To: design team
Subject: kick-off, palletizing robot arm

Integrators of packaging lines have asked us for a floor-mounted robot arm that lifts cases or whole layers from a conveyor and stacks them on pallets. They build it into their own cells, on their own plinths, with their own grippers. We plan 300 a year.

**Work**
- Payload 115 kg, gripper included, at a reach of 2,150 mm from the centre of swing. Its centre of mass may lie 150 mm off the gripper flange's axis.
- At that reach the flange must work from 300 to 1,800 mm above the floor, facing down, and tilt 10° either way for sloping conveyors.
- Pallets may stand anywhere around the arm.
- A loaded 90° swing at that reach takes 1.5 s at most. A layer of 1,200 × 1,000 mm is turned 90° in the same time.
- Repeatability ±0.5 mm.
- A runaway swing, lift or reach movement at full speed and load must be caught mechanically.

**Fit**
- Mass up to 1,100 kg; foot within 600 × 900 mm, mating plugs apart.
- Plinths have eight M20 anchors, in mm ahead of and across from the centre of swing: (−250, ±210), (−210, ±210), (210, ±210), (250, ±160). Two 20 mm dowels stand at (230, −185) and (−230, 185).
- Grippers fit ISO 9409-1-125-6-M10 or six M10 on a 92 mm circle, with a 160 h6 pilot and a 63 H7 recess.
- Our existing cabinet supplies 200 V servo power, 8 kVA in all.
- Air through 3/8 inch ports and 20 signal cores must reach the outer arm. Integrators also need threads for their own brackets.
- Dusty halls with splashing water: IP54.

**Making**
We turn, mill, grind, cut gears, cut and bend sheet, weld, paint and assemble. Outside firms supply castings, forgings, mouldings, extrusions, heat treatment, plating and electronics, and we buy catalogue drive parts.

The designer's answer:

**What the load asks of the arm**

The payload weighs 115 × 9.81 = 1,128 N. With the shoulder 325 mm ahead of the swing axis, the rated reach leaves a lever of 1.825 m, so the payload alone puts 2,060 N m on the shoulder. With the arm's own weight I estimate 6,200 N m, still to be tested. A load centred 150 mm off the flange's axis puts 170 N m on the wrist.

**Decisions**

1. **Five driven axes, with no parallel links.** Links would keep the flange plumb without a motor, but they would also hold it there, and the brief wants 10° of tilt. I drive swivel, shoulder, elbow, wrist pitch and flange roll separately. The controller keeps the flange plumb.

2. **Link lengths.** The shoulder stands 650 mm up, the lower arm is 1,150 mm long, and the wrist lies 300 mm above and 1,225 mm ahead of the elbow. Elbow to wrist is √(300² + 1,225²) = 1,261 mm. At full stretch and 2,150 mm out, the wrist rises √(2,411² − 1,825²) = 1,576 mm above the shoulder. The flange, 225 mm lower, is then 2,000 mm up. At 300 mm height the lower arm leans 51° and the forearm dips 56°, both within range.

3. **No balancer at the shoulder.** A spring or gas balancer would relieve the motor, but adds mass and a moving body beside the arm. A 7,000 N m cycloidal reducer is chosen for the estimated 6,200 N m, or 6,400 N m with the load off centre. A 45 N m motor through 203.5:1 gives 9,160 N m before losses, so the reducer sets the limit.

4. **Cycloidal reducers at all five axes.** Their own main bearings carry the links; only the wrist's yoke has a second, thin bearing, in its far cheek. Rated and peak torques at the joints:

| Axis | Ratio | Rated / peak | Speed |
|---|---|---|---|
| Swivel | 145:1 | 3,100 / 7,800 N m | 125°/s |
| Shoulder | 203.5:1 | 7,000 / 15,000 N m | 88°/s |
| Elbow | 145:1 | 3,500 / 8,700 N m | 125°/s |
| Pitch | 105:1 | 420 / 1,250 N m | 175°/s |
| Roll | 66:1 | 245 / 610 N m | 265°/s |

   The payload puts 1,128 × 1.261 = 1,420 N m on the elbow. With the forearm's weight I estimate 2,500 N m.

5. **A hollow swivel with its motor to one side.** A motor on the axis would block the way for the cables. It stands 165 mm off instead, and a 26-tooth pinion turns a 106-tooth centre gear round an 80 mm cable bore. Eight cables and an air hose rise through it. They twist over 1.05 m, which is 171° per metre at half a turn.

6. **A swinging stop for the full circle.** A fixed block would take its own width out of the 360°. A dog on the turret therefore swings a lever through 22° to either side, against a damper that crushes. Each damper takes 170 kN × 32 mm = 5.4 kJ; I estimate 4.3 kJ from the loaded arm at rated reach. The shoulder's dampers take 3.8 kJ each and the elbow's 1.35 kJ, against estimates of 3.4 and 1.26 kJ.

7. **Wrist motors behind the elbow plate.** Two 6 kg motors at the wrist would put 12 × 9.81 × 1.825 = 215 N m on the shoulder, and their cables would cross a joint that swings 187°. Beside the elbow axis they put about half of that on it. A tube in the forearm drives the pitch, and a shaft inside the tube drives the roll. The price is a long gear train: six mitre gears, five of them set with shims. Pitching also turns the roll train, which the controller must correct.

8. **Iron where the stops strike and at the wrist's yoke, aluminium between.** Base, turret, lower arm, elbow housing and wrist body are ductile iron. The forearm and wrist base are A356. The forearm's plain tube, about 160 mm outside and 128 mm inside over 525 mm, weighs some 10 kg; in iron it would be 27 kg.

9. **Harness outside the lower arm.** Inside, it would have to pass two reducers that have no cable bore. A 38 mm sleeve runs along a guide, with clamps 385 and 722 mm from the shoulder axis. Its free spans have slack: 678 mm for 661 mm at most over the shoulder, and 523 for 512 mm over the elbow. It bends on about 135 mm at the ends of travel.

10. **Sealing.** Rotary seals close the turning joints. O-rings and nitrile gaskets close most of the fixed ones. The swivel reducer's seat on the base and the elbow's two sheet covers meet metal to metal, which the IP54 test must prove. Each grease chamber has an inlet and an outlet plug.

**How the pieces are made at 300 a year**

- Large bodies: sand castings. The volume pays for wooden patterns and core boxes, not for dies. They need draft, generally 1.2°, and 4 mm of stock on machined faces.
- Spur gears: hardened and tempered 42CrMo4, hobbed last on ground seats, so no quench moves the teeth.
- Motor plate and tool flange: turned C45. Adapter and pitch cover: turned 6061-T6. Gear cover, guide post and guide block: milled 6061-T6.
- Sheet covers, brackets, shroud and harness guide: laser-cut S235, bent where needed.
- Gaskets: cut from sheet.
- Bought: servo motors with brakes and absolute encoders, reducers, mitre gears, bearings, seals, dampers, fans and connectors.

**Order of assembly**

1. Fit dampers and stop lever to the base, then the swivel reducer with its centre gear.
2. Lower the turret and screw it on from below. Add cable tube, swivel motor and shoulder dampers.
3. Fit the shoulder reducer, its motor plate and motor, then hang the lower arm.
4. Build the elbow housing on the bench and screw it to the arm.
5. Build tube, shaft and gears into the forearm, push it into the housing, and fit the wrist motors.
6. Fit the wrist base, wrist body, pitch reducer, gears, roll reducer and flange.
7. Add guide and brackets, draw in the harness, close the covers and grease.

For service, the connector plate draws out together with its cable grommet and takes cable from a slack loop. The encoder battery sits behind it.

**Check against the brief**

- 115 kg at 2,150 mm: every drive is within its rating by estimate; to be tested.
- Offset load: the pitch drive covers it, with 170 N m level and about 210 N m at 10° of tilt, of 420 N m. That puts the load's centre at the flange's face; at 10° of tilt, every 100 mm below it adds 20 N m. It brings the shoulder to about 6,400 of 7,000 N m, which is too close for an estimate: before release the moment must be summed from the pieces' weights, and the arm lightened if it exceeds the rating. The roll reducer's bearings are to be tested.
- Flange at 300 to 1,800 mm: met, up to 2,000 mm.
- Tilt of 10°: met in the arm's own plane only; a conveyor that slopes across the arm can't be matched. A question to the buyer: can every sloping conveyor point at the centre of swing? If not, the gripper needs a tilting joint of its own, whose mass comes out of the 115 kg. The pitch works from about −16° to +66°, within −40° to +147°. At the very ends of the pitch range no tilt is left.
- All round: met, 360°.
- Swing of 90°: 4.3 kJ at 2.18 rad/s means 1,810 kg m². 7,800 N m gives 4.3 rad/s², and the swing takes 1.2 s. To be tested.
- Turning a layer: its inertia is 115 × (1.2² + 1.0²)/12 = 23 kg m², or 26 kg m² with its centre 150 mm off the axis, and 610 N m turns it in about 0.5 s of the 1.5 s allowed. Met.
- Repeatability, IP54 and the 8 kVA supply: to be tested. The motors' ratings add up to 18.8 kW, so the duty cycle must keep the average down. The swing also peaks at 7,800 × 2.18 = 17 kW for a moment; whether the cabinet can give that must be worked out from its overload rating.
- Runaway: not met yet. The dampers cover the estimates, but a runaway motor goes on pushing while they crush, and at the arm's furthest, 2,702 mm, the swivel's own 5.35 kJ nearly uses up its damper. Before release, all three axes need stronger dampers that also take that push and, at the shoulder and elbow, the arm's weight, with a dog, lever and cast stops that bear their higher force; to be tested. The model still has the present dampers, dog, lever and cast stops.
- Mass: met, 950 of 1,100 kg. Foot: met, 500 × 780 mm over the sockets, within 600 × 900 mm.
- Anchors (eight 22 mm holes) and dowels (two 20 mm holes) at the plinth's places, gripper patterns (six M10 each on 125 and 92 mm), air (Rc 3/8), signals (23 cores for 20) and bracket threads (M6): met.
- Gripper pilot and recess: drawn at 160 and 63 mm, but their h6 and H7 aren't in the model yet. The tool flange needs both tolerances before release.

**Trade-offs I accept**

- At its furthest, 2,702 mm, the shoulder needs about 7,600 N m. That is above its rating and half its peak, so full load belongs within the rated reach.
- After any overrun the damper is changed and the reducer inspected.
- On the wrist's two cross shafts, the M8 end screw pulls against an M5 or M6 screw at the other end, so it may be tightened only as far as that one bears.

design.py (build123d, millimetres) builds the pieces and their assembly, and ends with product, the parts list, where each made piece names the folder of its shop programs. Its other words: bodies: what moves as one, the first standing still; joins: how the copies of a body hold; joints: a tree, each at 0 in the pose drawn; stops: copies that meet at the end of a range; couples: gears, screws, belts and cables; followers: pushed along until they touch; cables: drawn only; order: each copy with the way it comes from, and how far; show: about six seconds of the product at work; stands: false if it is held, hung or bolted down; mounted: what a wall, door or bench holds; pushed: stays until it is moved on; yearly: how many are made in a year; spec: the ratings, loads, sizes and flows of such a product; drives: what moves each axis; tools: tool points with their payload; tolerances: datums, sizes and fits that matter, by piece. Part 1 of 5:

FILE: design.py
"""Five-axis palletizing robot, 115 kg to 2,150 mm. Axes from the floor: S swivel, L shoulder, U elbow, B wrist pitch, T flange roll."""
import math
from functools import cache
from typing import NamedTuple

from build123d import *


class Screws(NamedTuple):
    """A pattern of cap screws. Across an axis, places are (y, z) for x, (x, z) for y and (x, y) for z."""

    side: str  # the side on which the heads lie, such as "+z"
    spots: list
    m: int
    length: int
    seat: float  # where the heads bear
    joint: float  # where the tapped holes begin

    @property
    def way(self):
        return -1 if self.side[0] == "+" else 1

    @property
    def tapped(self):
        return self.length - abs(self.joint - self.seat) + 2 * PITCH[self.m]

    def moved(self, du=0, dv=0, dh=0):
        return self._replace(spots=[(u + du, v + dv) for u, v in self.spots], seat=self.seat + dh, joint=self.joint + dh)


class Motor(NamedTuple):
    frame: int
    circle: int  # of the four flange screws
    m: int
    pilot: float
    shaft: int
    reach: int  # of the shaft
    key: tuple  # width, height, length
    stator: int
    brake: int
    encoder: int
    rotor: int  # diameter
    flange: int
    seal: int  # middle diameter of the O-ring at the flange
    socket: tuple  # thread of the power socket, and its distance from the flange
    screw: int  # in the end of the shaft


class Stub(NamedTuple):
    """A shaft's end that carries a gear."""

    d: int
    key: tuple
    keys: int  # one, or two that lie opposite
    screw: int
    span: tuple  # of the end washer and the shoulder, from the apex of the mitre gear


class Damper(NamedTuple):
    """A buffer that takes one overrun by being crushed, and is then changed."""

    d: int
    height: int
    m: int  # of its stud
    stud: int
    stroke: int
    force: int  # kN


def polar(radius, angle, at=(0, 0)):
    return (at[0] + radius * math.cos(math.radians(angle)), at[1] + radius * math.sin(math.radians(angle)))


def ring(circle, count, first=0):
    return [polar(circle / 2, first + 360 * k / count) for k in range(count)]


def groups(circle, middles, count, step):
    return [polar(circle / 2, middle + step * (k - (count - 1) / 2)) for middle in middles for k in range(count)]


def grid(us, vs):
    return [(u, v) for u in us for v in vs]


def journal_for(bearing):
    return bearing[0] + PRESS


def seat_for(bearing):
    return bearing[1] - (CUP_PRESS if bearing is NEEDLE else 0 if bearing in (S_BEARING, T_BEARING, HUB_BEARING) else PRESS)


# Links and pose
SHOULDER_OUT, SHOULDER_UP, ARM, ELBOW_UP, FOREARM, FLANGE_DOWN = 325, 650, 1150, 300, 1225, 225
POSE_L = -21
# From the upright, square pose. The pitch undoes all of the forearm's swing, so that the flange stays plumb.
RANGE = {"S": (-180, 180), "L": (-60, 76), "U": (-86, 101), "B": (-40, 147), "T": (-210, 210)}

# Shop standards
DRAFT, STOCK, LEAD_IN, BLEND = 1.2, 4, 0.8, 6
PLAY, SNUG = 0.1, 0.02  # off a spigot or a turning part, and off a keyed seat or an h6 pilot that centres a motor or gear
# Ball bearings sit on k5 journals and in M7 seats; the three that go in blind, behind a gear or hub, slide into H7 seats and float. A drawn cup sits in N6.
PRESS, CUP_PRESS, FLOAT = 0.01, 0.02, 1
PITCH = {3: 0.5, 4: 0.7, 5: 0.8, 6: 1, 8: 1.25, 10: 1.5, 12: 1.75, 16: 2, 20: 2.5}
TAP_DRILL = {3: 2.5, 4: 3.3, 5: 4.2, 6: 5, 8: 6.8, 10: 8.5, 12: 10.2, 16: 14, 20: 17.5}
CLEARANCE = {3: 3.4, 4: 4.5, 5: 5.5, 6: 6.6, 8: 9, 10: 11, 12: 13.5, 16: 17.5}
COUNTERBORE = {5: 10, 6: 11, 8: 15, 10: 18, 12: 20, 16: 26}
HEAD = {3: (5.5, 2.5), 4: (7, 3), 5: (8.5, 4), 6: (10, 5), 8: (13, 6), 10: (16, 8), 12: (18, 10), 16: (24, 14)}  # ISO 4762: diameter, key
WASHER = {5: (5.5, 18, 2), 6: (6.6, 22, 2), 8: (8.4, 24, 2), 12: (13, 37, 3)}  # DIN 440 to M6, ISO 7093 above
END_SCREW = {5: 12, 6: 12, 8: 16, 12: 25}  # lengths of the screws that hold gears on shaft ends
KEYWAY = {5: (3, 2.3), 6: (3.5, 2.8), 8: (4, 3.3), 10: (5, 3.3), 12: (5, 3.3)}  # DIN 6885 by width: depth in the shaft and in the hub
DRILL_POINT, TOOLING_HOLE = 140, 9
DOWEL, DOWEL_TIGHT, DOWEL_FREE = (8, 16), (7.98, 8), (8.03, 9.5)  # the pin that clocks a flange on its pilot, and its two holes: diameter, depth
USER_THREAD, USER_THREAD_DEPTH = 6, 10  # holes for the user's own brackets
PLUG, PLUG_PITCH, PLUG_LENGTH, PLUG_SINK = 10, 1, 8, 1.5  # grease plugs to DIN 906
CORD, GROOVE_WIDTH, GROOVE_DEPTH = 3, 4, 2.4  # O-rings
GASKET, GASKET_SQUEEZED, SEAL_PRESS = 1.5, 1.25, 0.2
# Thinning of each gear's teeth. The spur gears are hobbed last, on their ground seats, from steel that is already hardened and tempered, so that no quench moves
# their teeth; the flanks bear 450 MPa at most at the rated torques, and may bear 720
S_BACKLASH, BACKLASH, MITRE_BACKLASH = 0.12, 0.08, 0.06
SHIM = 0.5  # behind each mitre gear on a shaft's end, chosen at assembly to set its backlash

# Servo motors, from the flange with z along the shaft
BIG_MOTOR = Motor(180, 200, 12, 114.3, 32, 79, (10, 8, 50), 150, 48, 28, 108, 18, 136, (58, 115), 12)
LONG_MOTOR = BIG_MOTOR._replace(frame=200, circle=215, stator=174, rotor=124, socket=(58, 136))
WRIST_MOTOR = Motor(100, 115, 6, 95, 19, 55, (6, 6, 32), 165, 45, 30, 52, 10, 84, (23, 42), 8)
MOTOR_PILOT_DEPTH, MOTOR_COLLAR, SOCKET_BOX, SOCKET_THREAD, ENCODER_SOCKET = 4, 8, 10, 10, 17
BRAKE_SCREW_HEAD, BRAKE_SCREWS = (10, 5), grid((-70, 70), (-45, -15, 15, 45))  # on the end of the larger motors
SHROUD_SHEET, SHROUD_HALF, SHROUD_BACK, SHROUD_SPAN, SHROUD_BOSS = 2, 96, 14, (-198, -24), 96
SHROUD_SCREWS = Screws("+x", grid((-45, 45), (-188, -34)), 5, 12, SHROUD_BOSS + SHROUD_SHEET, SHROUD_BOSS)
FAN, FAN_BORE, FAN_DEPTH, FAN_MIDDLE, FAN_SHEET, FAN_WING = 140, 134, 38, -111, 4, 28
SHROUD_LINE = [(SHROUD_BACK, -SHROUD_HALF), (SHROUD_BOSS + SHROUD_SHEET, -SHROUD_HALF), (SHROUD_BOSS + SHROUD_SHEET, SHROUD_HALF), (SHROUD_BACK, SHROUD_HALF)]
FAN_PLATE_LINE = [(-SHROUD_BOSS - FAN_WING, -SHROUD_HALF), (-SHROUD_BOSS, -SHROUD_HALF), (-SHROUD_BOSS, SHROUD_HALF), (-SHROUD_BOSS - FAN_WING, SHROUD_HALF)]
FAN_PLATE_SCREWS = Screws("-x", SHROUD_SCREWS.spots, 5, 12, -SHROUD_BOSS - FAN_SHEET, -SHROUD_BOSS)
FAN_SCREWS = Screws("-x", grid((-62, 62), (FAN_MIDDLE - 62, FAN_MIDDLE + 62)), 4, 45, FAN_PLATE_SCREWS.seat - FAN_DEPTH, FAN_PLATE_SCREWS.seat)

# Base, from the floor under the swivel axis
BASE_REAR, BASE_FRONT, BASE_HALF, BASE_PARTING, FOOT_TOP, BASE_WALL = -450, 290, 250, 10, 40, 18
DRUM_R, DRUM_TOP, BASE_TOP, BASE_CEILING, BOX_FRONT, BOX_TOP, NECK_HALF = 243, 186, 195, 160, -300, 206, 165
NOSE_FRONT, NOSE_HALF = 266, 132
FLOOR_HOLE, FLOOR_SPOT_FACE, FLOOR_SEAT = 22, 38, 38  # for M20 anchor bolts
FLOOR_HOLES = grid((-250, -210, 210), (-210, 210)) + grid((250,), (-160, 160))
FLOOR_DOWEL, FLOOR_DOWELS = 20, [(230, -185), (-230, 185)]  # 20 H7
JACK_HOLE, JACK_HOLES = 25, [(170, -220), (-170, -220)]
FLOOR_PLATE, FLOOR_RECESS, FLOOR_SHEET, CHANNEL_HALF = 484, 488, 2, 98  # the plate closes the underside
FLOOR_PLATE_SCREWS = Screws("-z", ring(468, 12, 15), 6, 12, BASE_PARTING - GASKET_SQUEEZED - FLOOR_SHEET, BASE_PARTING)
WINDOW_HALF, WINDOW_SPAN, PANEL_HALF, PANEL_SPAN, PANEL_SHEET = 140, (50, 168), 168, (22, 196), 6  # rear window
PANEL_BACK, PANEL_MIDDLE = BASE_REAR - 4, sum(PANEL_SPAN) / 2
PANEL_INSIDE = PANEL_BACK - GASKET_SQUEEZED
PANEL_FACE = PANEL_INSIDE - PANEL_SHEET
PANEL_SCREWS = Screws("-x", grid((-155, -52, 52, 155), (32, 186)) + grid((-155, 155), (PANEL_MIDDLE,)), 6, 20, PANEL_FACE, PANEL_BACK)
MULTIPOLE_AT, MULTIPOLE_HOLE, MULTIPOLE_FLANGE = {"L, B, T": -10, "S, U": -60, "encoder": -110}, (35, 112), (44, 140, 5)  # size 24 B housings
MULTIPOLE_HOLES = grid((-16, 16), (-65, 65))
MULTIPOLE_SCREWS = Screws("-x", [(y + u, PANEL_MIDDLE + v) for y in MULTIPOLE_AT.values() for u, v in MULTIPOLE_HOLES], 4, 10, PANEL_FACE - MULTIPOLE_FLANGE[2], PANEL_FACE)
USER_SOCKET, AIR_SOCKET, BULKHEAD_PITCH, BULKHEAD_LENGTH = 24, 16, 1.5, 14
BASE_USER_AT, BASE_AIR_AT = (35, 125), (35, 80)
BOX_COVER = [(-434, -230, 10), (-318, -230, 10), (-318, -170, 10), (-406, -114, 10), (-434, -114, 10)]  # one corner makes way for the swivel stop
BOX_COVER_SEAT, BOX_COVER_SHEET, HAND_HOLE, HAND_HOLE_AT = BOX_TOP + 1, 3, 74, (-384, -183)
BOX_COVER_SCREWS = Screws("+z", [(-424, -220), (-328, -220), (-328, -177), (-424, -124)], 5, 12, BOX_COVER_SEAT + GASKET_SQUEEZED + BOX_COVER_SHEET, BOX_COVER_SEAT)
NECK_HOLE, NECK_HOLE_AT, NECK_PLUG_SPAN, CORED_SQUEEZE = 56, (-240, 105), (-158, -144), 1.6
# A grommet grips the cables behind their sockets. It stands on the connector plate and draws out with it, taking cable from the slack loop
GRIP_AT, GRIP, GRIP_THICKNESS, GRIP_PILLAR = (-33, PANEL_MIDDLE), (122, 104), 20, (6, 10, 150)  # thread, width across flats and length of a pillar
GRIP_SPAN = (PANEL_INSIDE + GRIP_PILLAR[2], PANEL_INSIDE + GRIP_PILLAR[2] + GRIP_THICKNESS)
GRIP_SCREWS = Screws("+x", grid((-52, 52), (-43, 43)), GRIP_PILLAR[0], 30, *GRIP_SPAN[::-1]).moved(*GRIP_AT)
BOARD, BOARD_AT, STANDOFF, STANDOFF_THREAD = (70, 84, 1.6), (90, PANEL_MIDDLE), (3, 5.5, 10), 6
BOARD_HOLES, CELL_AT, CELL_PEG, CELL_PEGS = grid((-30, 30), (-37, 37)), (-26, -14), 2.6, [(2.75, 6), (49.25, -6)]  # the pegs of a Keystone 2460 holder, from its plus pin
BOARD_SCREWS = Screws("+x", BOARD_HOLES, STANDOFF[0], 6, PANEL_INSIDE + STANDOFF[2] + BOARD[2], PANEL_INSIDE + STANDOFF[2]).moved(*BOARD_AT)
# Swivel stop: the turret's dog swings a lever against a damper, which stops the loaded arm from full speed
PLINTH_TOP, PLINTH_HALF, LEVER_SEAT, LEVER_PAD = 224, 92, 232, 56
LEVER_PIVOT, LEVER_REACH, LEVER_WIDTH, LEVER_EYE, LEVER_HEIGHT, LEVER_SWING = (-412, 0), 176, 40, 50, 45, 22
LEVER_BOLT, LEVER_BOLT_SUNK = (25, 70, 20, 27), 24  # the bolt's shoulder and thread, each with its length
S_DAMPER, S_DAMPER_OUT, S_DAMPER_UP = Damper(50, 50, 10, 20, 32, 170), 112, 258
# The abutment behind each damper, along the swung lever and across it
ABUTMENT_FACE, ABUTMENT_TOP, ABUTMENT_PAD = LEVER_WIDTH / 2 + S_DAMPER.height, 286, 60
ABUTMENT = [(28, ABUTMENT_FACE + 1, 8), (174, ABUTMENT_FACE + 1, 8), (174, 94, 10), (150, 116, 20), (44, 97, 20)]
ABUTMENT_TOE = [(28, 20, 8), (174, 20, 8), (170, 85, 8), (42, 85, 8)]  # ties the abutment to the plinth
# The box's lid is thicker under the lever's bolt and both abutments
LID_PAD, LID_PAD_FOOT = [(-450, -98, 10), (-335, -160, 20), (-236, -160, 10), (-236, 160, 10), (-335, 160, 20), (-450, 98, 10)], 166

# Swivel: hollow cycloidal reducer with its case on the base
S_RATIO, S_SPIGOT, S_FLANGE, S_FLANGE_TOP, S_BAND_TOP, S_BODY, S_SCALLOP = 35.6, 380, 460, 222, 256, 404, 28
S_CARRIER, S_CARRIER_SPAN, S_RING, S_OUTLET_AT = 356, (162, 310), 290, (0, 240)
S_CASE_SCREWS = Screws("+z", ring(426, 16, 11.25), 12, 50, S_FLANGE_TOP, BASE_TOP)
S_MOTOR_ANGLE, S_MODULE, S_PINION_TEETH, S_WHEEL_TEETH = 195, 2.5, 26, 106
S_MOTOR_AT = polar(S_MODULE * (S_PINION_TEETH + S_WHEEL_TEETH) / 2, S_MOTOR_ANGLE)
S_CARRIER_SCREWS = Screws("-z", groups(318, [S_MOTOR_ANGLE + a for a in (60, 180, 300)], 5, 20), 16, 160, 178, S_CARRIER_SPAN[1])
S_WHEEL_SPAN, S_PINION_SPAN, S_MOTOR_FACE = (324, 348), (322, 350), 418
S_BEARING, S_BEARING_AT = (100, 125, 13), 354
S_INPUT, S_INPUT_FOOT, S_INPUT_FLANGE, S_WHEEL_BORE = 120, 200, 164, 92
S_WHEEL_SCREWS = Screws("+z", ring(144, 6), 8, 25, 337, S_WHEEL_SPAN[0])
S_MOTOR_SCREWS = Screws("+z", ring(BIG_MOTOR.circle, 4, 45), 12, 40, S_MOTOR_FACE + BIG_MOTOR.flange, S_MOTOR_FACE).moved(*S_MOTOR_AT)
CABLE_TUBE, CABLE_TUBE_BORE, CABLE_TUBE_COLLAR, CABLE_TUBE_FOOT, CABLE_TUBE_RING, CABLE_TUBE_RINGS = 90, 80, (98, 4), 166, 88, (182, 377)
COLLAR_PRESS, CABLE_BUSH_SPAN, BUSH_SQUEEZE = 0.1, (358, 378), 0.6
# The cables through the swivel: diameter, and place in the bundle. The shoulder's, which is the stiffest, lies in the middle.
# The elbow motor's power is shared between two thin cables, which bear the bending in the harness.
CABLE_WAYS = {"L": (22, (0, 0)), **{name: (d, polar(24, angle)) for name, d, angle in (("B", 12, 24), ("user", 10, 62), ("U1", 12, 103), ("U2", 12, 143), ("encoder", 14, 195), ("S", 18, 265), ("T", 12, 320), ("air", 8, 352))}}
CABLE_BEND, CABLE_LOOP = 80, 225  # the bundle's radius, and the angle of its slack loop in the base

# Turret, from the floor under the swivel axis
TURRET_UNDER, TURRET_PARTING, DECK_TOP, DECK_R, SHELF_FRONT, SHELF_SIDE = 306, 345, 374, 222, 238, -230
SKIRT_FOOT = 294  # the skirt finds the carrier before the centre bearing meets its seat
GEAR_ROOM, PINION_ROOM, PINION_FLOOR, PEDESTAL_ROOM, PEDESTAL_ROOM_SPAN = 278, 78, 318, 152, (358, 394)
KEEL_SIDE, KEEL_TOP, KEEL_FRONT = -85, 424, 372
HOUSING_R, HOUSING_SPAN = 212, (75, 178)
DOG_SPAN, DOG_HALF, DOG_BOTTOM, DOG_ROOT = (240, 290), 22, 244, 24
TURRET_TOOLING = [(200, -185), (-160, 132), (-130, -172)]  # drain holes, which also clamp the casting
# Threads for three M16 eyebolts to DIN 580; the robot hangs between them with its lower arm laid back and its elbow folded
LIFTING_EYES, EYE_THREAD, EYE_THREAD_DEPTH, EYE_SPOT_FACE, EYE_SEAT = [(205, -130), (-100, 165), (-88, -178)], 16, 31, 36, DECK_TOP - 2
RING_HOLE_AT, KEEL_HOLES = polar(192, -45, (SHOULDER_OUT, SHOULDER_UP)), grid((290, 335), (396,))
S_PLUGS_AT = [(70, -95), (-92, 78)]
# Shoulder stop: a block on the keel bears a damper on each side, which stops the loaded arm from full speed
KEEL_BLOCK_SPAN, KEEL_BLOCK_HALF, KEEL_BLOCK_FOOT, KEEL_BLOCK_TOP = (296, 336), 36, 436, 475
L_DAMPER, L_DAMPER_UP = Damper(36, 50, 8, 16, 32, 120), 457
TRAY_SEAT, TRAY_BOSS, TRAY_SHEET, TRAY_SPAN, TRAY_HOLE = 390, 126, 3, (-66, 66), 84
TRAY_LINE = [(-54, TRAY_SEAT), (158, TRAY_SEAT), (158, 462)]
TRAY_SCREWS = Screws("+z", ring(112, 3), 6, 12, TRAY_SEAT + TRAY_SHEET, TRAY_SEAT)
SIDE_SEAT, SIDE_SHEET, SIDE_SPAN, SIDE_WALL, SIDE_INSIDE, SIDE_TOP, SIDE_LOBE = 380, 4, (-50, 165), -238, -176, 442, 480
SIDE_LINE = [(SIDE_WALL, SIDE_LOBE), (SIDE_WALL, SIDE_SEAT), (SIDE_INSIDE, SIDE_SEAT)]
SIDE_OUTLINE = [(SIDE_SPAN[0], SIDE_SEAT, 0), (SIDE_SPAN[1], SIDE_SEAT, 0), (SIDE_SPAN[1], SIDE_TOP, 6), (138, SIDE_LOBE, 10), (98, SIDE_LOBE, 10), (70, SIDE_TOP, 12), (SIDE_SPAN[0], SIDE_TOP, 6)]  # x, z, radius
SIDE_SCREWS = Screws("+z", grid((-30, 148), (-200,)), 8, 16, SIDE_SEAT + SIDE_SHEET, SIDE_SEAT)
SIDE_TIE_HOLE, SIDE_TIE_HOLES = 5.5, grid((-20, 40), (402, 430))
# A box on the tray divides the encoder cable; no power cable enters it. Its glands by lead: cable, side, place
JUNCTION = ((TRAY_LINE[1][0] - TRAY_SHEET - 57, TRAY_LINE[1][0] - TRAY_SHEET), (-62.5, 62.5), (398, 478))
JUNCTION_SCREWS = Screws("+x", grid((-38, 38), (412, 446)), 5, 12, TRAY_LINE[1][0], JUNCTION[0][1])
JUNCTION_LEADS = {"encoder": (14, "-x", (14, 432)), "L encoder": (6, "-x", (47, 463)), "L fan": (5, "-x", (47, 413)), "turret earth": (5, "-x", (-42, 413)),
                  "S fan": (5, "-y", (113, 413)), "S encoder": (6, "-y", (113, 438)), "elbow earth": (5, "-y", (113, 463)),
                  "T encoder": (6, "-y", (140, 413)), "B encoder": (6, "-y", (140, 438)), "U encoder": (6, "-y", (140, 463))}
GLAND = {5: (15, 18), 6: (15, 18), 14: (29, 24)}  # by cable: width across flats and length, of M12 and M25

# Shoulder, from its axis in the middle plane: the case is in the turret, the carrier on the lower arm
L_RATIO, L_FLANGE, L_FLANGE_SPAN, L_SPIGOT, L_CARRIER, L_CARRIER_SPAN, L_PILOT = 203.5, 396, (110, 160), 350, 312, (15, 148), 256
L_MOTOR_FACE, L_PLATE_FOOT, L_SEAL_AT, L_CASE_RING, L_CARRIER_RING, L_PLUG_AT, L_PLATE_PILOT = 180, 150, 164, 330, 265, (0, 125), 316
L_CASE_SCREWS = Screws("+y", ring(375, 24, 7.5), 12, 90, L_MOTOR_FACE, L_FLANGE_SPAN[0])
L_CARRIER_SCREWS = Screws("-y", ring(286, 24, 7.5), 12, 100, -62, L_CARRIER_SPAN[0])
L_MOTOR_SCREWS = Screws("+y", ring(LONG_MOTOR.circle, 4, 45), 12, 35, L_MOTOR_FACE + LONG_MOTOR.flange, L_MOTOR_FACE)
INPUT_SEAL, INPUT_HOLE, INPUT_GEAR, INPUT_SLEEVE_END, INPUT_GAP = (50, 72, 8), 60, 30, 90, 2  # the sleeve counts from the motor's flange
INPUT_CONE = (44, 8)  # opens the seal's lip: its small end and length
DRAW_BOLT = Screws("+z", [(0, 0)], BIG_MOTOR.screw, 80, 138, BIG_MOTOR.reach)  # draws the reducer's input gear against the collar of the motor's shaft

# Lower arm, from the shoulder axis, z toward the elbow
HUB_R, HEAD_R, ARM_PARTING, ARM_WALL = 170, 152, -5, 13
ARM_WAIST = [(128, 330, 600), (114, 880, 400)]  # half depth, height, radius
ARM_NEAR, ARM_FAR, HEAD_NEAR, HEAD_FAR = -76, 66, -84, 33
ARM_CRANK = [(ARM_NEAR, -260, 20), (ARM_FAR, -260, 20), (ARM_FAR, 235, 200), (100, 380, 300), (100, 590, 300), (HEAD_FAR, 870, 300), (HEAD_FAR, 1400, 20),
             (HEAD_NEAR, 1400, 20), (HEAD_NEAR, 1095, 200), (-124, 965, 160), (-96, 790, 400), (-96, 680, 200), (ARM_NEAR, 570, 300)]  # y, z, radius
HUB_DISC_R, HUB_DISC_FACE, HUB_FLOOR, HUB_SEAT = 130, -88, -58, 20
# A lug meets each of the shoulder's dampers squarely, a little past the range. Its corners count from that damper's cap and the shoulder axis
LUG, LUG_HALF, OVERRUN = [(0, -130, 4), (0, -204, 5), (28, -198, 10), (86, -76, 4)], 24, 1.5
PAD_FACE, PAD_SPAN, PAD_HEIGHT = -104, (-92, 78), (612, 778)
EYE_AT, EYE, CORE_HOLE_AT, CORE_HOLE = (28, 706), ((92, 3), (66, 6)), (18, 900), 46  # the eye's two steps: diameter, depth
ARM_WINDOWS, ARM_WINDOW_R = [(330, 400), (620, 690)], 48  # core windows in the far side
HUB_PLUG_ANGLE, HUB_PLUG_AT, HEAD_PLUG_AT = -30, -35, (-38, ARM - 34)
ARM_TOOLING = [(-112, 140), (112, 140), (0, 590)]  # drain holes, which also clamp the casting beside its seats
# A damper at each end of the elbow's range stops the loaded forearm from full speed, and takes its weight; the lower one is sunk in a cored pocket
BUFFER_AT, BUFFER_FACE, BUFFER_POCKET, BUFFER = (ARM_PARTING, 915), 113, 44, Damper(40, 32, 8, 20, 18, 75)
# The upper one, on a boss on the far side, meets the elbow housing's horn
TOP_BUFFER_AT, TOP_BUFFER_FACE, STOP_BOSS_SPAN, TOP_STOP = (63, ARM - 204), -48, (40, 86), RANGE["U"][1] + OVERRUN
# The boss's back slopes clear of the housing's web, which comes round to it as the lower damper is crushed
STOP_BOSS = [(TOP_BUFFER_FACE - STOCK, ARM - 244, 10), (47, ARM - 244, 12), (-35, ARM - 180, 10), (TOP_BUFFER_FACE - STOCK, ARM - 180, 5)]  # x, z, radius
HORN, HORN_SIDE = [(-108, -226, 8), (TOP_BUFFER_FACE - BUFFER.height, -226, 4), (TOP_BUFFER_FACE - BUFFER.height, -100, 4), (-130, -60, 4), (-146, -60, 4)], 110  # from the elbow axis, as it meets the buffer
HEAD_HOLES = [polar(124, angle, (0, ARM)) for angle in (45, 90, 135)]
SHANK_PAD_AT, SHANK_PAD, SHANK_PAD_FACE, SHANK_PAD_PITCH = (70, 393), (24, 56), ARM_NEAR - 3, 32
SHANK_PAD_HOLES = [(SHANK_PAD_AT[0], SHANK_PAD_AT[1] + way * SHANK_PAD_PITCH / 2) for way in (-1, 1)]

# Elbow, from its axis in the middle plane: the carrier is on the lower arm, the case in the housing
U_RATIO, U_FLANGE, U_FLANGE_SPAN, U_SPIGOT, U_SEAT_FLOOR, U_RING, U_CARRIER, U_CARRIER_SPAN = 145, 286, (45, 67), 250, 93, 239, 226, (-25, 90)
U_CASE_SCREWS = Screws("-y", ring(268, 18, 10), 10, 40, *U_FLANGE_SPAN)
KIDNEY_CIRCLE, KIDNEYS, KIDNEY_STEP, KIDNEY_WIDTH, U_CARRIER_RING = 194, (30, 150, 270), 13, 24, 166
U_CARRIER_SCREWS = Screws("-y", groups(KIDNEY_CIRCLE, KIDNEYS, 5, KIDNEY_STEP), 12, 60, -66, U_CARRIER_SPAN[0])
U_MOTOR_FACE, U_MOTOR_TURN, U_WALL, U_WALL_DISH, U_SEAL_AT, U_PLUG_AT = 118, -45, 97, 144, 102, polar(108, 225)
U_MOTOR_SCREWS = Screws("+y", ring(BIG_MOTOR.circle, 4), 12, 30, U_MOTOR_FACE + BIG_MOTOR.flange, U_MOTOR_FACE)
ELBOW_R, ELBOW_SPAN, MOTOR_RECESS_R, RIM_TOP, WEB_WALL, WEB_STEP = 159, (41, 205), 134, 190, 20, 118
CASE_R, CASE_FRONT, CASE_BORE, CASE_PILOT, PLATE_BACK, PLATE_FRONT, PLATE_HALF = 124, 300, 200, 16, 110, 141, 128
SADDLE_SPAN, SADDLE_HALF, SADDLE_TOP, SADDLE_RIB, SADDLE_FLOOR = (212, 290), 66, 456, 30, 432
STOP_LUG, STOP_LUG_END, CASE_TOP_HOLE = ((214, 268), (131, 200)), -28, (180, 0)
LEDGE_SPAN, LEDGE_HEIGHT, LEDGE_END, LEDGE_BOSS = (36, 136), (158, 171), -128, (123, 205, 11)
ELBOW_TOOLING, ELBOW_CROSS_HOLES = grid((-110, 110), (ELBOW_UP + 112,)), [(180, 42), (134, 138), (227, 442)]
CASE_PLUG_AT, CASE_PLUG_ANGLE, CASE_HOLES = 180, 53, grid((160, 254, 274), (ELBOW_UP,))
WEB_PADS, WEB_PAD, WEB_PAD_FACE, WEB_PAD_PITCH = grid((190, 240), (315,)), (20, 70), 216, 44
WEB_PAD_HOLES = [(x, z + way * WEB_PAD_PITCH / 2) for x, z in WEB_PADS for way in (-1, 1)]
WEB_COVER_AT, WEB_COVER, WEB_COVER_SEAT, WEB_COVER_SHEET, WEB_HOLE = (196, 94), 72, ELBOW_SPAN[0] + 4, 2, 42
WEB_COVER_SCREWS = Screws("-y", ring(58, 2), 5, 8, WEB_COVER_SEAT - WEB_COVER_SHEET, WEB_COVER_SEAT).moved(*WEB_COVER_AT)
USER_PANEL_AT, USER_PANEL_R, USER_PANEL_SEAT, USER_SHEET = grid((212,), (128, 208)), 56, 217, 4
USER_PANEL_SCREWS = Screws("+y", [polar(USER_PANEL_R - 8, angle + turn, at) for at, angle in zip(USER_PANEL_AT, (270, 90)) for turn in (-50, 50)], 5, 12, USER_PANEL_SEAT + USER_SHEET, USER_PANEL_SEAT)
ELBOW_USER_AT, ELBOW_AIR_AT, USER_WAY, USER_WAY_AT = USER_PANEL_AT[1], (212, 170), 25, (160, 196)
USER_BUSH_SPAN, USER_WAYS = (119, 133), [(10, (USER_WAY_AT[0], USER_WAY_AT[1] + 5)), (8, (USER_WAY_AT[0], USER_WAY_AT[1] - 6))]

# Wrist drive, along the forearm's axis from above the elbow
# The pitch pinion passes the roll wheel clear on its way in
MODULE, PINION_TEETH, WHEEL_TEETH, MOTOR_ANGLES = 2, {"B": 27, "T": 33}, {"B": 69, "T": 63}, {"B": 230, "T": 310}
WRIST_MOTOR_AT = {axis: polar(MODULE * (PINION_TEETH[axis] + WHEEL_TEETH[axis]) / 2, angle) for axis, angle in MOTOR_ANGLES.items()}
WRIST_MOTOR_SCREWS = Screws("-x", [polar(WRIST_MOTOR.circle / 2, a, at) for at in WRIST_MOTOR_AT.values() for a in (45, 135, 225, 315)], 6, 20, PLATE_BACK - WRIST_MOTOR.flange, PLATE_BACK)
WRIST_MOTOR_FACE, PINION_BULGE, DRAIN_AT, GEAR_FLOOR, WHEEL_SPAN = (172, 290), 47, 175, 135, {"T": (139, 155), "B": (159, 175)}
PINION_HOLE = {axis: MODULE * (teeth + 4) for axis, teeth in PINION_TEETH.items()}
T_BEARING, T_BEARING_AT = (30, 55, 13), 121
T_BEARING_FLOOR = T_BEARING_AT - FLOAT
REAR_BEARING, REAR_BEARING_AT = (40, 68, 15), 266  # its outer ring comes free when warm, and slides as the forearm outgrows the tube
FRONT_BEARING, FRONT_BEARING_AT = (40, 90, 23), FOREARM - 91
NEEDLE = (20, 26, 16)  # carries the shaft's rear end in the tube, and lets it slide
SHAFT, STUB_SPAN, STUB_KEY = 20, (17, 36), (5, 5, 16)
UPPER_STUB, LOWER_STUB, PITCH_STUB = Stub(16, STUB_KEY, 2, 6, STUB_SPAN), Stub(14, STUB_KEY, 1, 5, STUB_SPAN), Stub(20, WRIST_MOTOR.key, 1, 8, (33, 68))
SHIM_OUTSIDE = {UPPER_STUB: 26, LOWER_STUB: 26, PITCH_STUB: 28}
TUBE, TUBE_BORE, TUBE_KEY, TUBE_GROOVE, B_WHEEL_HUB = 50, 25, (8, 7, 18), (37.5, 1.85), 236
TUBE_SPAN = (230, FOREARM - STUB_SPAN[1] - 1)
# A ball bearing in the tube's mouth places the shaft both ways at its mitre gear, so that neither weight nor warmth moves the mesh
SHAFT_BEARING, SHAFT_SPACER, SHAFT_CLIP, SHAFT_CLIP_GROOVE = (17, 30, 7), (21, 4.5), 1.2, (31.4, 1.3)
SHAFT_CLIP_AT = FOREARM - STUB_SPAN[1] - SHAFT_SPACER[1]
SHAFT_BEARING_AT = SHAFT_CLIP_AT - SHAFT_BEARING[2]
# Lip seals at both ends of the shaft and of the tube keep the grease in the elbow's and the wrist's chambers
SHAFT_SEAL, TUBE_SEAL, TUBE_SEAL_LIP, TUBE_SEAL_LAND = (20, 26, 4), (48, 62, 8), 54, 16
SHAFT_SEALS_AT = (TUBE_SPAN[0] + NEEDLE[2] + 1, SHAFT_BEARING_AT - 1 - SHAFT_SEAL[2])
TUBE_SEALS_AT = (REAR_BEARING_AT + REAR_BEARING[2] + 3, FRONT_BEARING_AT - 3 - TUBE_SEAL[2])
TUBE_KEYS_AT = (REAR_BEARING_AT - 0.5 - TUBE_KEY[2], FRONT_BEARING_AT + FRONT_BEARING[2] + 0.5)
STUB_LENGTH, END_GAP = STUB_SPAN[1] - STUB_SPAN[0], 0.5
SHAFT_SHOULDERS, ROLL_WHEEL_WAY, ROLL_WHEEL_HUB = (228, FOREARM - STUB_SPAN[1]), 23, 36
SHAFT_KEYS_AT = (SHAFT_SHOULDERS[0] - 1 - STUB_KEY[2], SHAFT_SHOULDERS[1] + 1)
BIG_MITRE, MID_MITRE, SMALL_MITRE = (2.5, 32, 15), (2.5, 18, 10), (2, 18, 8)  # module, teeth, face
TUBE_MITRE_HUB, TUBE_MITRE_SPAN, SET_SCREW, SET_SCREW_AT = 62, (33, FOREARM - FRONT_BEARING_AT - FRONT_BEARING[2]), (6, 10), 58

# Forearm and adapter
FOREARM_FLANGE, FOREARM_COLLAR, FOREARM_ROOT, FOREARM_TIP, FOREARM_BORE, BELL, BELL_SPAN = 252, 214, 164, 154, 128, 186, (915, 1000)
FOREARM_SCREWS = Screws("+x", ring(232, 16, 11.25), 8, 35, CASE_FRONT + 17, CASE_FRONT)
FLAT_END, FLAT_DEPTH, FLAT_TILT, FOREARM_RING = 475, 74, 28, 212
ADAPTER_PILOT, ADAPTER_SPIGOT, ADAPTER_FLANGE, ADAPTER_BOSS, ADAPTER_FRONT, ADAPTER_BORE, ADAPTER_RINGS = 130, 8, 22, 168, 1045, 78, (144, 124)
ADAPTER_SCREWS = Screws("+x", ring(168, 12, 15), 8, 30, BELL_SPAN[1] + 14, BELL_SPAN[1])
FOREARM_DOWEL_AT, ADAPTER_DOWEL_AT, TONGUE_DOWEL_AT = polar(116, 90), polar(84, 0), polar(76, 60)
FOREARM_DOWEL_SLOT = [(*polar(way * 0.5, 90, FOREARM_DOWEL_AT), DOWEL_FREE[0] / 2) for way in (-1, 1)]  # points at the spigot, so that the dowel only clocks it
SIDE_PAD_SPAN, SIDE_PAD_FACE, SIDE_PAD_HALF, TOP_PAD, TOP_PAD_FACE = (848, 876), 81, 35, ((356, 450), (0, 56)), 84
SIDE_PAD_HOLES, TOP_PAD_HOLES = grid((sum(SIDE_PAD_SPAN) / 2,), (-22, 22)), grid((370, 415, 435), (12, 44))

# Wrist, from its centre
NECK_R, TONGUE_R, TONGUE_HALF, TONGUE_FLAT, TONGUE_BACK = 56, 67, 55, -118, ADAPTER_FRONT - FOREARM
TONGUE_ROOM, TONGUE_ROOM_END, TONGUE_BORE, TONGUE_BORE_END, TONGUE_SCALLOP = 88, 44, 85, -20, 17
NECK_PAD, NECK_PAD_TOP, NECK_PAD_HOLES = ((-116, -72), (-22, 22)), NECK_R + 4, grid((-106, -82), (0,))
TONGUE_SCREWS = Screws("+x", groups(152, (0, 180), 3, 30) + ring(152, 1, 90), 8, 30, TONGUE_BACK + 15, TONGUE_BACK)
B_RATIO, B_FLANGE, B_FLANGE_SPAN, B_SPIGOT, B_CARRIER, B_CARRIER_BACK, B_RECESS, B_RING = 41, 184, (-104, -92), 150, 130, -118, 188, 121
B_CASE_SCREWS = Screws("-y", ring(167, 12, 15), 8, 25, *B_FLANGE_SPAN)
B_CARRIER_SCREWS = Screws("-y", groups(104, (0, 120, 240), 3, 20), 8, 70, -109, -TONGUE_HALF)
B_MITRE_HUB, B_INPUT, B_CASE_RING, B_CASE_RING_AT = 40, 26, 148, -80
CHEEK_GAP, NEAR_R, NEAR_FACE, FAR_R, FAR_INSIDE, FAR_FACE, LOBE_R = 58, 113, -112, 92, 79, 109, 52
CREST_HALF, CREST_TOP = 28, 116
BLOCK_HALF, BLOCK_SIDE, BLOCK_BOTTOM, GABLE = 76, 85, -146, 30
THROAT, THROAT_END, THROAT_GAP = 51.5, -145, 2  # the flat under the neck, against which the block swings when the forearm is raised
COVER_FACE, COVER_FLAT, COVER_CONE, COVER_RIM, COVER_WALL, COVER_RING, COVER_CIRCLE = -142, 164, 196, 9, 7, 197, 213
COVER_SCREWS = Screws("-y", ring(COVER_CIRCLE, 8, 22.5), 5, 12, NEAR_FACE - 4, NEAR_FACE)
CHEEK_TOOLING, CHEEK_TOOLING_HOLE = groups(COVER_CIRCLE, (17, 163), 2, 56), 6.6  # under the cover's rim; they clamp the casting on its turned face
HUB_BEARING, HUB_SEAL, HUB_SEAL_AT, HUB_SPIGOT, HUB_END, HUB_RING = (80, 100, 10), (80, 95, 8), 61, 50, 87, 73
HUB_BEARING_FLOOR, HUB_BEARING_AT = 70, 71
HUB_SCREWS = Screws("+y", groups(62, (0,), 6, 52), 5, 35, 80, TONGUE_HALF)
CROSS_BEARING, CROSS_BEARINGS_AT, CROSS_LIP, CROSS_GROOVE, SPACER = (20, 42, 12), (STUB_SPAN[1], 70), 39.5, (44.5, 1.85), 26
CROSS_CLIP_AT, CIRCLIP, CROSS_CORE = CROSS_BEARINGS_AT[1] + CROSS_BEARING[2], 1.75, 32
CROSS_KEY, CROSS_KEY_AT, CROSS_END, CHEEK_GEAR_SPAN, CHEEK_FLOOR = (6, 6, 14), CROSS_CLIP_AT + 0.5, 98, (91, 106), 88
UPPER_TEETH, LOWER_TEETH = 73, 31
CROSS_DROP = MODULE * (UPPER_TEETH + LOWER_TEETH) / 2
GEAR_COVER, GEAR_COVER_AT = 10, FAR_FACE + GASKET_SQUEEZED
GEAR_COVER_SCREWS = Screws("+y", groups(170, (90,), 5, 55) + grid((-55, 55), (-86,)) + [polar(44, angle, (0, -CROSS_DROP)) for angle in (225, 315)], 5, 14, GEAR_COVER_AT + 5, FAR_FACE)
BLOCK_HOLES = grid((-48, 48), (-128,))
WRIST_PLUG_AT, COVER_PLUG_AT, CHEEK_PLUG_AT = (0, -CROSS_DROP - 24), (0, 60), (-101, 0)
T_RATIO, T_BODY, T_BODY_END, T_PLATE, T_SPIGOT, T_RING, T_CARRIER, T_CARRIER_END, T_CHAMBER = 81, 148, -197, 9, 110, 124, 112, -203, 46
T_CASE_SCREWS = Screws("-z", grid((-64, 64), (-72, 72)), 10, 25, BLOCK_BOTTOM - T_PLATE, BLOCK_BOTTOM)
# Main bearings of each reducer: axis, bore, depth and where the two rows lie
MAIN_BEARINGS = {"S": ("z", S_CARRIER, 7, (210, 278)), "L": ("y", L_CARRIER, 6, (88, 138)), "U": ("y", U_CARRIER, 6, (-5, 78)), "B": ("y", B_CARRIER, 4, (-98, -68)), "T": ("z", T_CARRIER, 4, (-188, -166))}

FLANGE, FLANGE_TOP, FLANGE_PILOT, FLANGE_RECESS, FLANGE_STEP = 166, -200, 160, 63, 8
TOOL_THREAD, TOOL_HOLES, TOOL_THREAD_DEPTH = 10, ring(125, 6) + ring(92, 6), 14
TOOL_DOWELS = {10: ring(125, 2, 90), 9: ring(92, 2, 90)}
FLANGE_NOTCH, FLANGE_NOTCHES, FLANGE_DOWEL_AT = 14, ring(FLANGE + 4, 6), polar(46, 90)
FLANGE_SCREWS = Screws("-z", groups(92, (30, 150, 210, 330), 2, 18), 6, 25, -FLANGE_DOWN + FLANGE_STEP, T_CARRIER_END)

# Harness and its guide, on the lower arm
HARNESS, HARNESS_AT, GUIDE_SHEET, GUIDE_HALF, GUIDE_SPAN = 38, (-14, -246), 8, 40, (225, 825)
# Its free spans bow with their slack, and it bends in to the elbow's bracket: places and headings
SHOULDER_BOW = [(266, -230, 517, 0.84, -0.2, 1), (315, -248, 688, -0.12, -0.05, 1), (256, -249, 846, -0.56, 0.02, 1)]
ELBOW_BOW = [(-39, -246, 904, -0.17, 0, 1), (-26, -246, 1097, 0.38, 0, 1)]
BRACKET_BOW = [(-2, -234, 229, -0.78, 0.27, 1), (-114, -200, 280, -1, 0.29, -0.03)]
# What lies loose in its sleeve: diameter and place
SLEEVE_WAYS = {name: (d, polar(r, angle)) for name, d, r, angle in (("B", 12, 12, 2), ("U1", 12, 12, 109), ("U2", 12, 11, 185), ("T", 12, 5.5, 278), ("user", 10, 13, 56), ("air", 8, 14, 316),
                                                                    ("U encoder", 6, 15, 147), ("elbow earth", 5, 15.5, 219), ("B encoder", 6, 14, 241), ("T encoder", 6, 15, 285))}
GUIDE_FACE = HARNESS_AT[1] + HARNESS / 2 + 1
POST_AT, POST_STEM, POST_END, POST_FOOT, POST_FLANGE = (-45, 690), (40, 54), -178, (46, 108), 12
POST_SCREWS = Screws("-y", grid((-12, 12), (-43, 43)), 8, 25, PAD_FACE - POST_FLANGE, PAD_FACE).moved(*POST_AT)
GUIDE_SCREWS = Screws("-y", grid((3.5,), (-15, 15)), 8, 60, GUIDE_FACE, POST_END).moved(*POST_AT)
# The sleeve is drawn in to its cables and the clamps stand well back from both axes, so that the free spans bend gently
CLAMP_STRIP, CLAMP_WIDTH, CLAMP_EAR, CLAMPS_AT, TIES_AT, TIE = 2, 20, 32, (385, 722), (397, 415, 634, 652), (7.6, 1.5)
CLAMP_SCREWS = Screws("-y", grid((-CLAMP_EAR, CLAMP_EAR), (0,)), 5, 8, -CLAMP_STRIP, 0)
FOOT_CLAMP_AT, FOOT_CLAMP_RISE = (126, 435), 15  # on the side bracket; it points the harness ahead of the shoulder axis
FOOT_CLAMP_HOLES = [polar(way * CLAMP_EAR, FOOT_CLAMP_RISE + 90, FOOT_CLAMP_AT) for way in (-1, 1)]
GUIDE_CLAMP_HOLES = grid((HARNESS_AT[0] - CLAMP_EAR, HARNESS_AT[0] + CLAMP_EAR), CLAMPS_AT)

# Earth points on the connector plate, the base, the turret and the elbow bracket
PANEL_EARTH_AT, BASE_EARTH_AT, TURRET_EARTH_AT, ELBOW_EARTH_AT = (80, 182), (-418, 128), (4, -200), (-110, 235)
BASE_EARTH_BOSS = 44
LUG_PALM, LUG_TUBE, LUG_END, TOOTHED_WASHER = (10, 1.7), 5.5, 18, (6.4, 11, 0.7)
EARTH_SCREW = Screws("+z", [(0, 0)], 6, 10, LUG_PALM[1] + TOOTHED_WASHER[2], 0)
EARTH_POCKET = 3  # in the rim behind the plate's earth screw, so that the gasket closes round its tip
TURRET_EARTH_SCREW = EARTH_SCREW.moved(*TURRET_EARTH_AT, SIDE_SCREWS.seat)._replace(length=16, joint=SIDE_SEAT)

# Harness bracket behind the wrist motors, from the elbow axis
BRACKET_SHEET, BRACKET_FOLD, BRACKET_REAR, BRACKET_TOP = 6, 138, -280, 304
BRACKET_CLAMP_AT, BRACKET_CLAMP_TILT, BRACKET_TIE_AT, BRACKET_WINDOW, BRACKET_WINDOW_AT = (18, 102), -11, 12, (84, 58), (-222, 262)
BRACKET_CLAMP_HOLES = [polar(way * CLAMP_EAR, BRACKET_CLAMP_TILT, BRACKET_CLAMP_AT) for way in (-1, 1)]
BRACKET_LINE = [(GUIDE_FACE + BRACKET_SHEET, 0), (GUIDE_FACE + BRACKET_SHEET, BRACKET_FOLD), (LEDGE_END, BRACKET_FOLD), (LEDGE_END, BRACKET_TOP + 10)]
BRACKET_WING = [polar(along, BRACKET_CLAMP_TILT + 90, polar(way * GUIDE_HALF, BRACKET_CLAMP_TILT, BRACKET_CLAMP_AT)) for way, along in ((-1, BRACKET_TIE_AT + TIE[0]), (-1, -CLAMP_WIDTH), (1, -CLAMP_WIDTH), (1, 33))]
BRACKET_OUTLINE = [(*BRACKET_WING[0], 0), *[(*at, 6) for at in BRACKET_WING[1:3]], (*BRACKET_WING[3], 0), (BRACKET_WING[3][0], 154, 0), (136, 154, 6), (136, 215, 6), (0, 270, 20), (-140, 270, 20), (-175, BRACKET_TOP, 20),
                   (BRACKET_REAR, BRACKET_TOP, 20), (BRACKET_REAR, 215, 20), (-200, 180, 20), (BRACKET_WING[0][0], 180, 10)]  # x, z, radius
BRACKET_SCREWS = Screws("-y", [*grid((48, 87, 126), (sum(LEDGE_HEIGHT) / 2,)), LEDGE_BOSS[:2]], 6, 16, LEDGE_END - BRACKET_SHEET, LEDGE_END)


# Shapes that many pieces share


def point(axis, u, v, h):
    return Vector({"x": (h, u, v), "y": (u, h, v), "z": (u, v, h)}[axis[-1]])


def frame(axis, at=(0, 0), h=0, turn=0):
    """Where a piece goes whose own z lies along that axis, and whose own x is turned from u toward v."""
    return Location(Plane(point(axis, *at, h), point(axis, *polar(1, turn), 0), point(axis, 0, 0, -1 if axis[0] == "-" else 1)))


def filleted(corners):
    """The corner circles of a polygon of (u, v, radius), listed anticlockwise; a hollow corner's radius turns negative."""
    circles = []
    for before, (u, v, r), after in zip([corners[-1], *corners], corners, [*corners[1:], corners[0]]):
        a, b = (Vector(p[0] - u, p[1] - v).normalized() for p in (before, after))
        centre = Vector(u, v) + (a + b) * (r / abs(a.cross(b).Z))
        circles.append((centre.X, centre.Y, math.copysign(r, b.cross(a).Z)))
    return circles


def oblong(us, vs, r):
    (u0, u1), (v0, v1) = sorted(us), sorted(vs)
    return filleted([(u0, v0, r), (u1, v0, r), (u1, v1, r), (u0, v1, r)])


def centred(at, size, radius):
    return oblong(*[(middle - length / 2, middle + length / 2) for middle, length in zip(at, size)], radius)


def belt(axis, circles, h, inset=0):
    """The outline of a belt laid anticlockwise round circles (u, v, radius); it passes inside those of negative radius."""
    circles = [(u, v, r - inset) for u, v, r in circles]
    if len(circles) == 1:
        return Wire.make_circle(circles[0][2], Plane(frame(axis[-1], circles[0][:2], h, 17)))
    normals = [math.degrees(math.atan2(b[1] - a[1], b[0] - a[0]) - math.acos((a[2] - b[2]) / math.dist(a[:2], b[:2]))) for a, b in zip(circles, [*circles[1:], circles[0]])]
    on = lambda c, angle: point(axis, *polar(c[2], angle, c), h)
    edges = []
    for circle, following, start, end in zip(circles, [*circles[1:], circles[0]], [normals[-1], *normals], normals):
        if circle[2]:
            sweep = (end - start) % 360 if circle[2] > 0 else -((start - end) % 360)
            edges.append(Edge.make_three_point_arc(on(circle, start), on(circle, start + sweep / 2), on(circle, end)))
        edges.append(Edge.make_line(on(circle, end), on(following, end)))
    return Wire(edges)


def rim(solid, axis, h):
    """The edges that lie flat at that height."""
    k = "xyz".index(axis[-1])
    return [e for e in solid.edges() if all(abs(tuple(e @ t)[k] - h) < 1e-4 for t in (0, 0.3, 1))]


def prism(axis, circles, h0, h1, draft=0, edge=0):
    """The outline drawn from h0 to h1, leaning in by the draft, with its far edge rounded."""
    if draft:
        solid = Solid.make_loft([belt(axis, circles, h0), belt(axis, circles, h1, abs(h1 - h0) * math.tan(math.radians(draft)))], ruled=True)
    else:
        solid = Solid.extrude(Face(belt(axis, circles, h0)), point(axis, 0, 0, h1 - h0))
    return solid.fillet(edge, rim(solid, axis, h1)) if edge else solid


def slab(axis, circles, h0, parting, h1, edges=(0, 0), drafts=(DRAFT, DRAFT)):
    """A cast body that leans in both ways from its parting."""
    return prism(axis, circles, parting, h0, drafts[0], edges[0]).fuse(prism(axis, circles, parting, h1, drafts[1], edges[1]))


def rod(axis, d, h0, h1, at=(0, 0)):
    return Solid.make_cylinder(d / 2, abs(h1 - h0), Plane(frame(axis[-1], at, min(h0, h1), 17)))


def hexagon(across, h0, h1):
    return Solid.extrude(Face(Wire.make_polygon([(*p, h0) for p in ring(across / math.cos(math.pi / 6), 6)])), (0, 0, h1 - h0))

def block(xs, ys, zs):
    return Solid.make_box(*(abs(b - a) for a, b in (xs, ys, zs)), Plane((min(xs), min(ys), min(zs))))


def chamfered(profile):
    """A turned profile of (diameter, height) corners; a third number chamfers that corner."""
    corners = []
    for before, (d, h, *size), after in zip([profile[-1], *profile], profile, [*profile[1:], profile[0]]):
        for other in (before, after) if size else ():
            share = size[0] / math.hypot((other[0] - d) / 2, other[1] - h)
            corners.append((d + (other[0] - d) * share, h + (other[1] - h) * share))
        corners += [] if size else [(d, h)]
    return corners


def section(axis, profile, at=(0, 0)):
    """The sketch of a turned profile, in a plane through its axis."""
    return Face(Wire.make_polygon([point(axis, *polar(d / 2, 17, at), h) for d, h in chamfered(profile)]))


def outline(axis, circles, h):
    return Face(belt(axis, circles, h))


def spun(axis, profile, at=(0, 0), radius=0):
    """The turned profile revolved about the axis; a radius rounds the corners that lie off the axis."""
    half, centre = section(axis, profile, at), Axis(point(axis, *at, 0), point(axis, 0, 0, 1))
    if radius:
        half = half.fillet_2d(radius, [v for v in half.vertices() if (Vector(v) - centre.position).cross(centre.direction).length > 1e-6])
    return Solid.revolve(half, 360, centre)


def seat(axis, d, mouth, floor, at=(0, 0)):
    """A bored seat with a lead-in at its mouth."""
    way = math.copysign(LEAD_IN, floor - mouth)
    return spun(axis, [(0, mouth), (d + 2 * LEAD_IN, mouth), (d, mouth + way), (d, floor), (0, floor)], at)


def groove(axis, d, face, way, at=(0, 0)):
    """An O-ring's groove of that middle diameter, sunk from a face."""
    return spun(axis, [(d - GROOVE_WIDTH, face), (d + GROOVE_WIDTH, face), (d + GROOVE_WIDTH, face + way * GROOVE_DEPTH), (d - GROOVE_WIDTH, face + way * GROOVE_DEPTH)], at)


def rim_groove(axis, d, h):
    """An O-ring's groove in a spigot for that bore."""
    return rod(axis, d + 2, h - GROOVE_WIDTH / 2, h + GROOVE_WIDTH / 2) - rod(axis, d - 2 * GROOVE_DEPTH, h - GROOVE_WIDTH, h + GROOVE_WIDTH)


def rods(axis, d, h0, h1, spots):
    return [rod(axis, d, h0, h1, at) for at in spots]


def threaded(side, spots, m, face, depth):
    """Blind tapped holes: the thread, two pitches of core hole and the drill's point."""
    way, core = -1 if side[0] == "+" else 1, TAP_DRILL[m]
    end, floor = face + way * depth, face + way * (depth + 2 * PITCH[m])
    tip = floor + way * core / 2 / math.tan(math.radians(DRILL_POINT / 2))
    return [spun(side, [(0, face - way * 0.5), (m, face - way * 0.5), (m, end), (core, end), (core, floor), (0, tip)], at) for at in spots]


def tapped(screws, through=None):
    if through is not None:
        return rods(screws.side, screws.m, screws.joint, through, screws.spots)
    return threaded(screws.side, screws.spots, screws.m, screws.joint, screws.tapped)


def plug_hole(depth):
    """A grease hole, down from z = 0, tapped for its plug."""
    thread, core = PLUG_SINK + PLUG_LENGTH + 3 * PLUG_PITCH, PLUG - PLUG_PITCH
    return spun("z", [(0, 3), (PLUG, 3), (PLUG, -thread), (core, -thread), (core, -depth), (0, -depth)])


def dowel_hole(side, at, face, size):
    return frame(side, at, face) * rod("z", size[0], -size[1], 0)


def stud_hole(damper):
    """Down from z = 0."""
    return threaded("+z", [(0, 0)], damper.m, 0, damper.stud + 3)[0]


def grown(corners, margin):
    return [(u, v, r + margin) for u, v, r in filleted(corners)]


def user_holes(side, spots, face):
    return threaded(side, spots, USER_THREAD, face, USER_THREAD_DEPTH)


def clearance(screws, mouth=None):
    """Through holes for the screws, counterbored from the mouth if there is one."""
    d, end = CLEARANCE[screws.m], screws.joint + screws.way * 0.5
    if mouth is None:
        return rods(screws.side, d, screws.seat, end, screws.spots)
    wide = COUNTERBORE[screws.m]
    return [spun(screws.side, [(0, mouth), (wide, mouth), (wide, screws.seat), (d, screws.seat), (d, end), (0, end)], at) for at in screws.spots]


def shaft_keyway(axis, d, key, start):
    """A milled keyway on the u side of a shaft."""
    slot = Solid.extrude(Face(belt("x", [(0, key[0] / 2, key[0] / 2), (0, key[2] - key[0] / 2, key[0] / 2)], d / 2 - KEYWAY[key[0]][0])), (key[1], 0, 0))
    return frame(axis, h=start) * slot


def hub_keyway(axis, d, key, h0, h1):
    return frame(axis) * block((0, d / 2 + KEYWAY[key[0]][1]), (-key[0] / 2, key[0] / 2), (h0, h1))


def opposite(keyway, count):
    return [Rot(0, 0, 180 * k) * keyway for k in range(count)]


def stub_key_at(stub):
    return stub.span[1] - 1 - stub.key[2]


def flank(module, teeth, backlash):
    """Radius and half angle (degrees) of an involute tooth, from root to tip."""
    pitch, angle = module * teeth / 2, math.radians(20)
    base, root, tip = pitch * math.cos(angle), pitch - 1.25 * module, pitch + module
    involute = lambda r: math.tan(a := math.acos(min(base / r, 1))) - a
    start = max(base, root)
    radii = [root] * (base > root) + [start + (tip - start) * k / 4 for k in range(5)]
    return [(r, math.degrees((math.pi * module / 2 - backlash) / (2 * pitch) + involute(pitch) - involute(r))) for r in radii]


def backlash_for(module):
    return S_BACKLASH if module == S_MODULE else BACKLASH


def tooth_gaps(axis, module, teeth, h0, h1):
    """All that a hob takes from a blank; the first tooth stands on the u side."""
    side, edges = flank(module, teeth, backlash_for(module)), []
    for k in range(teeth):
        middle, step = 360 * k / teeth, 360 / teeth
        up, down = ([point(axis, *polar(r, middle + way * half), h0) for r, half in side[::-way]] for way in (-1, 1))
        root = [point(axis, *polar(side[0][0], a), h0) for a in (middle + step / 2, middle + step - side[0][1])]
        edges += [Edge.make_line(*up[:2]), Edge.make_three_point_arc(up[1], up[-3], up[-1]), Edge.make_three_point_arc(up[-1], point(axis, *polar(side[-1][0], middle), h0), down[0]),
                  Edge.make_three_point_arc(down[0], down[2], down[-2]), Edge.make_line(*down[-2:]), Edge.make_three_point_arc(down[-1], *root)]
    return Solid.extrude(Face(belt(axis, [(0, 0, side[-1][0] + 2)], h0), [Wire(edges)]), point(axis, 0, 0, h1 - h0))


def meshing(teeth, turn, toward, other):
    """How far the other gear is turned when it lies in that direction from one that is turned so."""
    return toward + 180 + 180 / other - (turn - toward) * teeth / other


def mitre_gaps(module, teeth, face):
    """The tooth gaps of a mitre gear whose apex is the origin; the first lies on the x side."""
    pitch, cone = module * teeth / 2, math.sqrt(2)
    side = flank(module, teeth * cone, MITRE_BACKLASH)
    side.append((side[-1][0] + module, side[-1][1]))
    half = [polar(r, 180 / (teeth * cone) - a) for r, a in side]
    heel = [Vector(pitch, v, pitch) + Vector(1, 0, -1) * (u / cone - pitch) for u, v in half + [(u, -v) for u, v in half[::-1]]]
    gap = Solid.make_loft([Wire.make_polygon([p * k for p in heel]) for k in (0.9 - face / (pitch * cone), 1.02)], ruled=True)
    return [Rot(0, 0, 360 * k / teeth) * gap for k in range(teeth)]


def folded(axis, line, thickness, h0, h1, corner=6):
    """A strip bent along a line of (u, v); its thickness lies to the left, and its inside radius is 1.5 thicknesses."""
    spots = [Vector(p) for p in line]
    runs = [(b - a).normalized() for a, b in zip(spots, spots[1:])]
    right, left = [], []
    for spot, a, b in zip(spots, [runs[0], *runs], [*runs, runs[-1]]):
        turn, other = round(a.cross(b).Z, 6), spot + Vector(0, 0, 1).cross(a + b) * (thickness / (1 + a.dot(b)))
        right.append((spot.X, spot.Y, turn and thickness * (2.5 if turn > 0 else 1.5)))
        left.append((other.X, other.Y, turn and thickness * (1.5 if turn > 0 else 2.5)))
    strip = prism(axis, filleted(right + left[::-1]), h0, h1)
    ends = [point(axis, *p, h) for p in (line[0], line[-1]) for h in (h0, h1)]
    return strip.fillet(corner, [e for e in strip.edges() if abs(e.length - thickness) < 1e-4 and any((e.center() - p).length < thickness for p in ends)]) if corner else strip


def cut(*tools):
    add([solid for tool in tools for solid in (tool if isinstance(tool, list) else [tool])], mode=Mode.SUBTRACT)


def blend(addition, radius=BLEND):
    """Adds a cast body, with a fillet in the seam."""
    add(addition)
    fillet(edges(Select.NEW), radius)


# Where the links, motors and shafts stand

FLOOR = TURRET = Location()
SHOULDER = TURRET * Pos(SHOULDER_OUT, 0, SHOULDER_UP)
LOWER = SHOULDER * Rot(0, POSE_L, 0)
HEAD_END = LOWER * Pos(0, 0, ARM)
ELBOW = HEAD_END * Rot(0, -POSE_L, 0)
FORE = ELBOW * Pos(0, 0, ELBOW_UP)
WRIST = FORE * Pos(FOREARM, 0, 0)

S_MOTOR = TURRET * frame("-z", S_MOTOR_AT, S_MOTOR_FACE)
S_ROTOR = TURRET * frame("-z", S_MOTOR_AT, S_MOTOR_FACE, meshing(S_WHEEL_TEETH, 0, S_MOTOR_ANGLE, S_PINION_TEETH))
L_MOTOR = SHOULDER * frame("-y", h=L_MOTOR_FACE)
L_COOLED = L_MOTOR * Pos((BIG_MOTOR.frame - LONG_MOTOR.frame) / 2, 0, BIG_MOTOR.stator - LONG_MOTOR.stator)
U_MOTOR = ELBOW * frame("-y", h=U_MOTOR_FACE, turn=U_MOTOR_TURN)
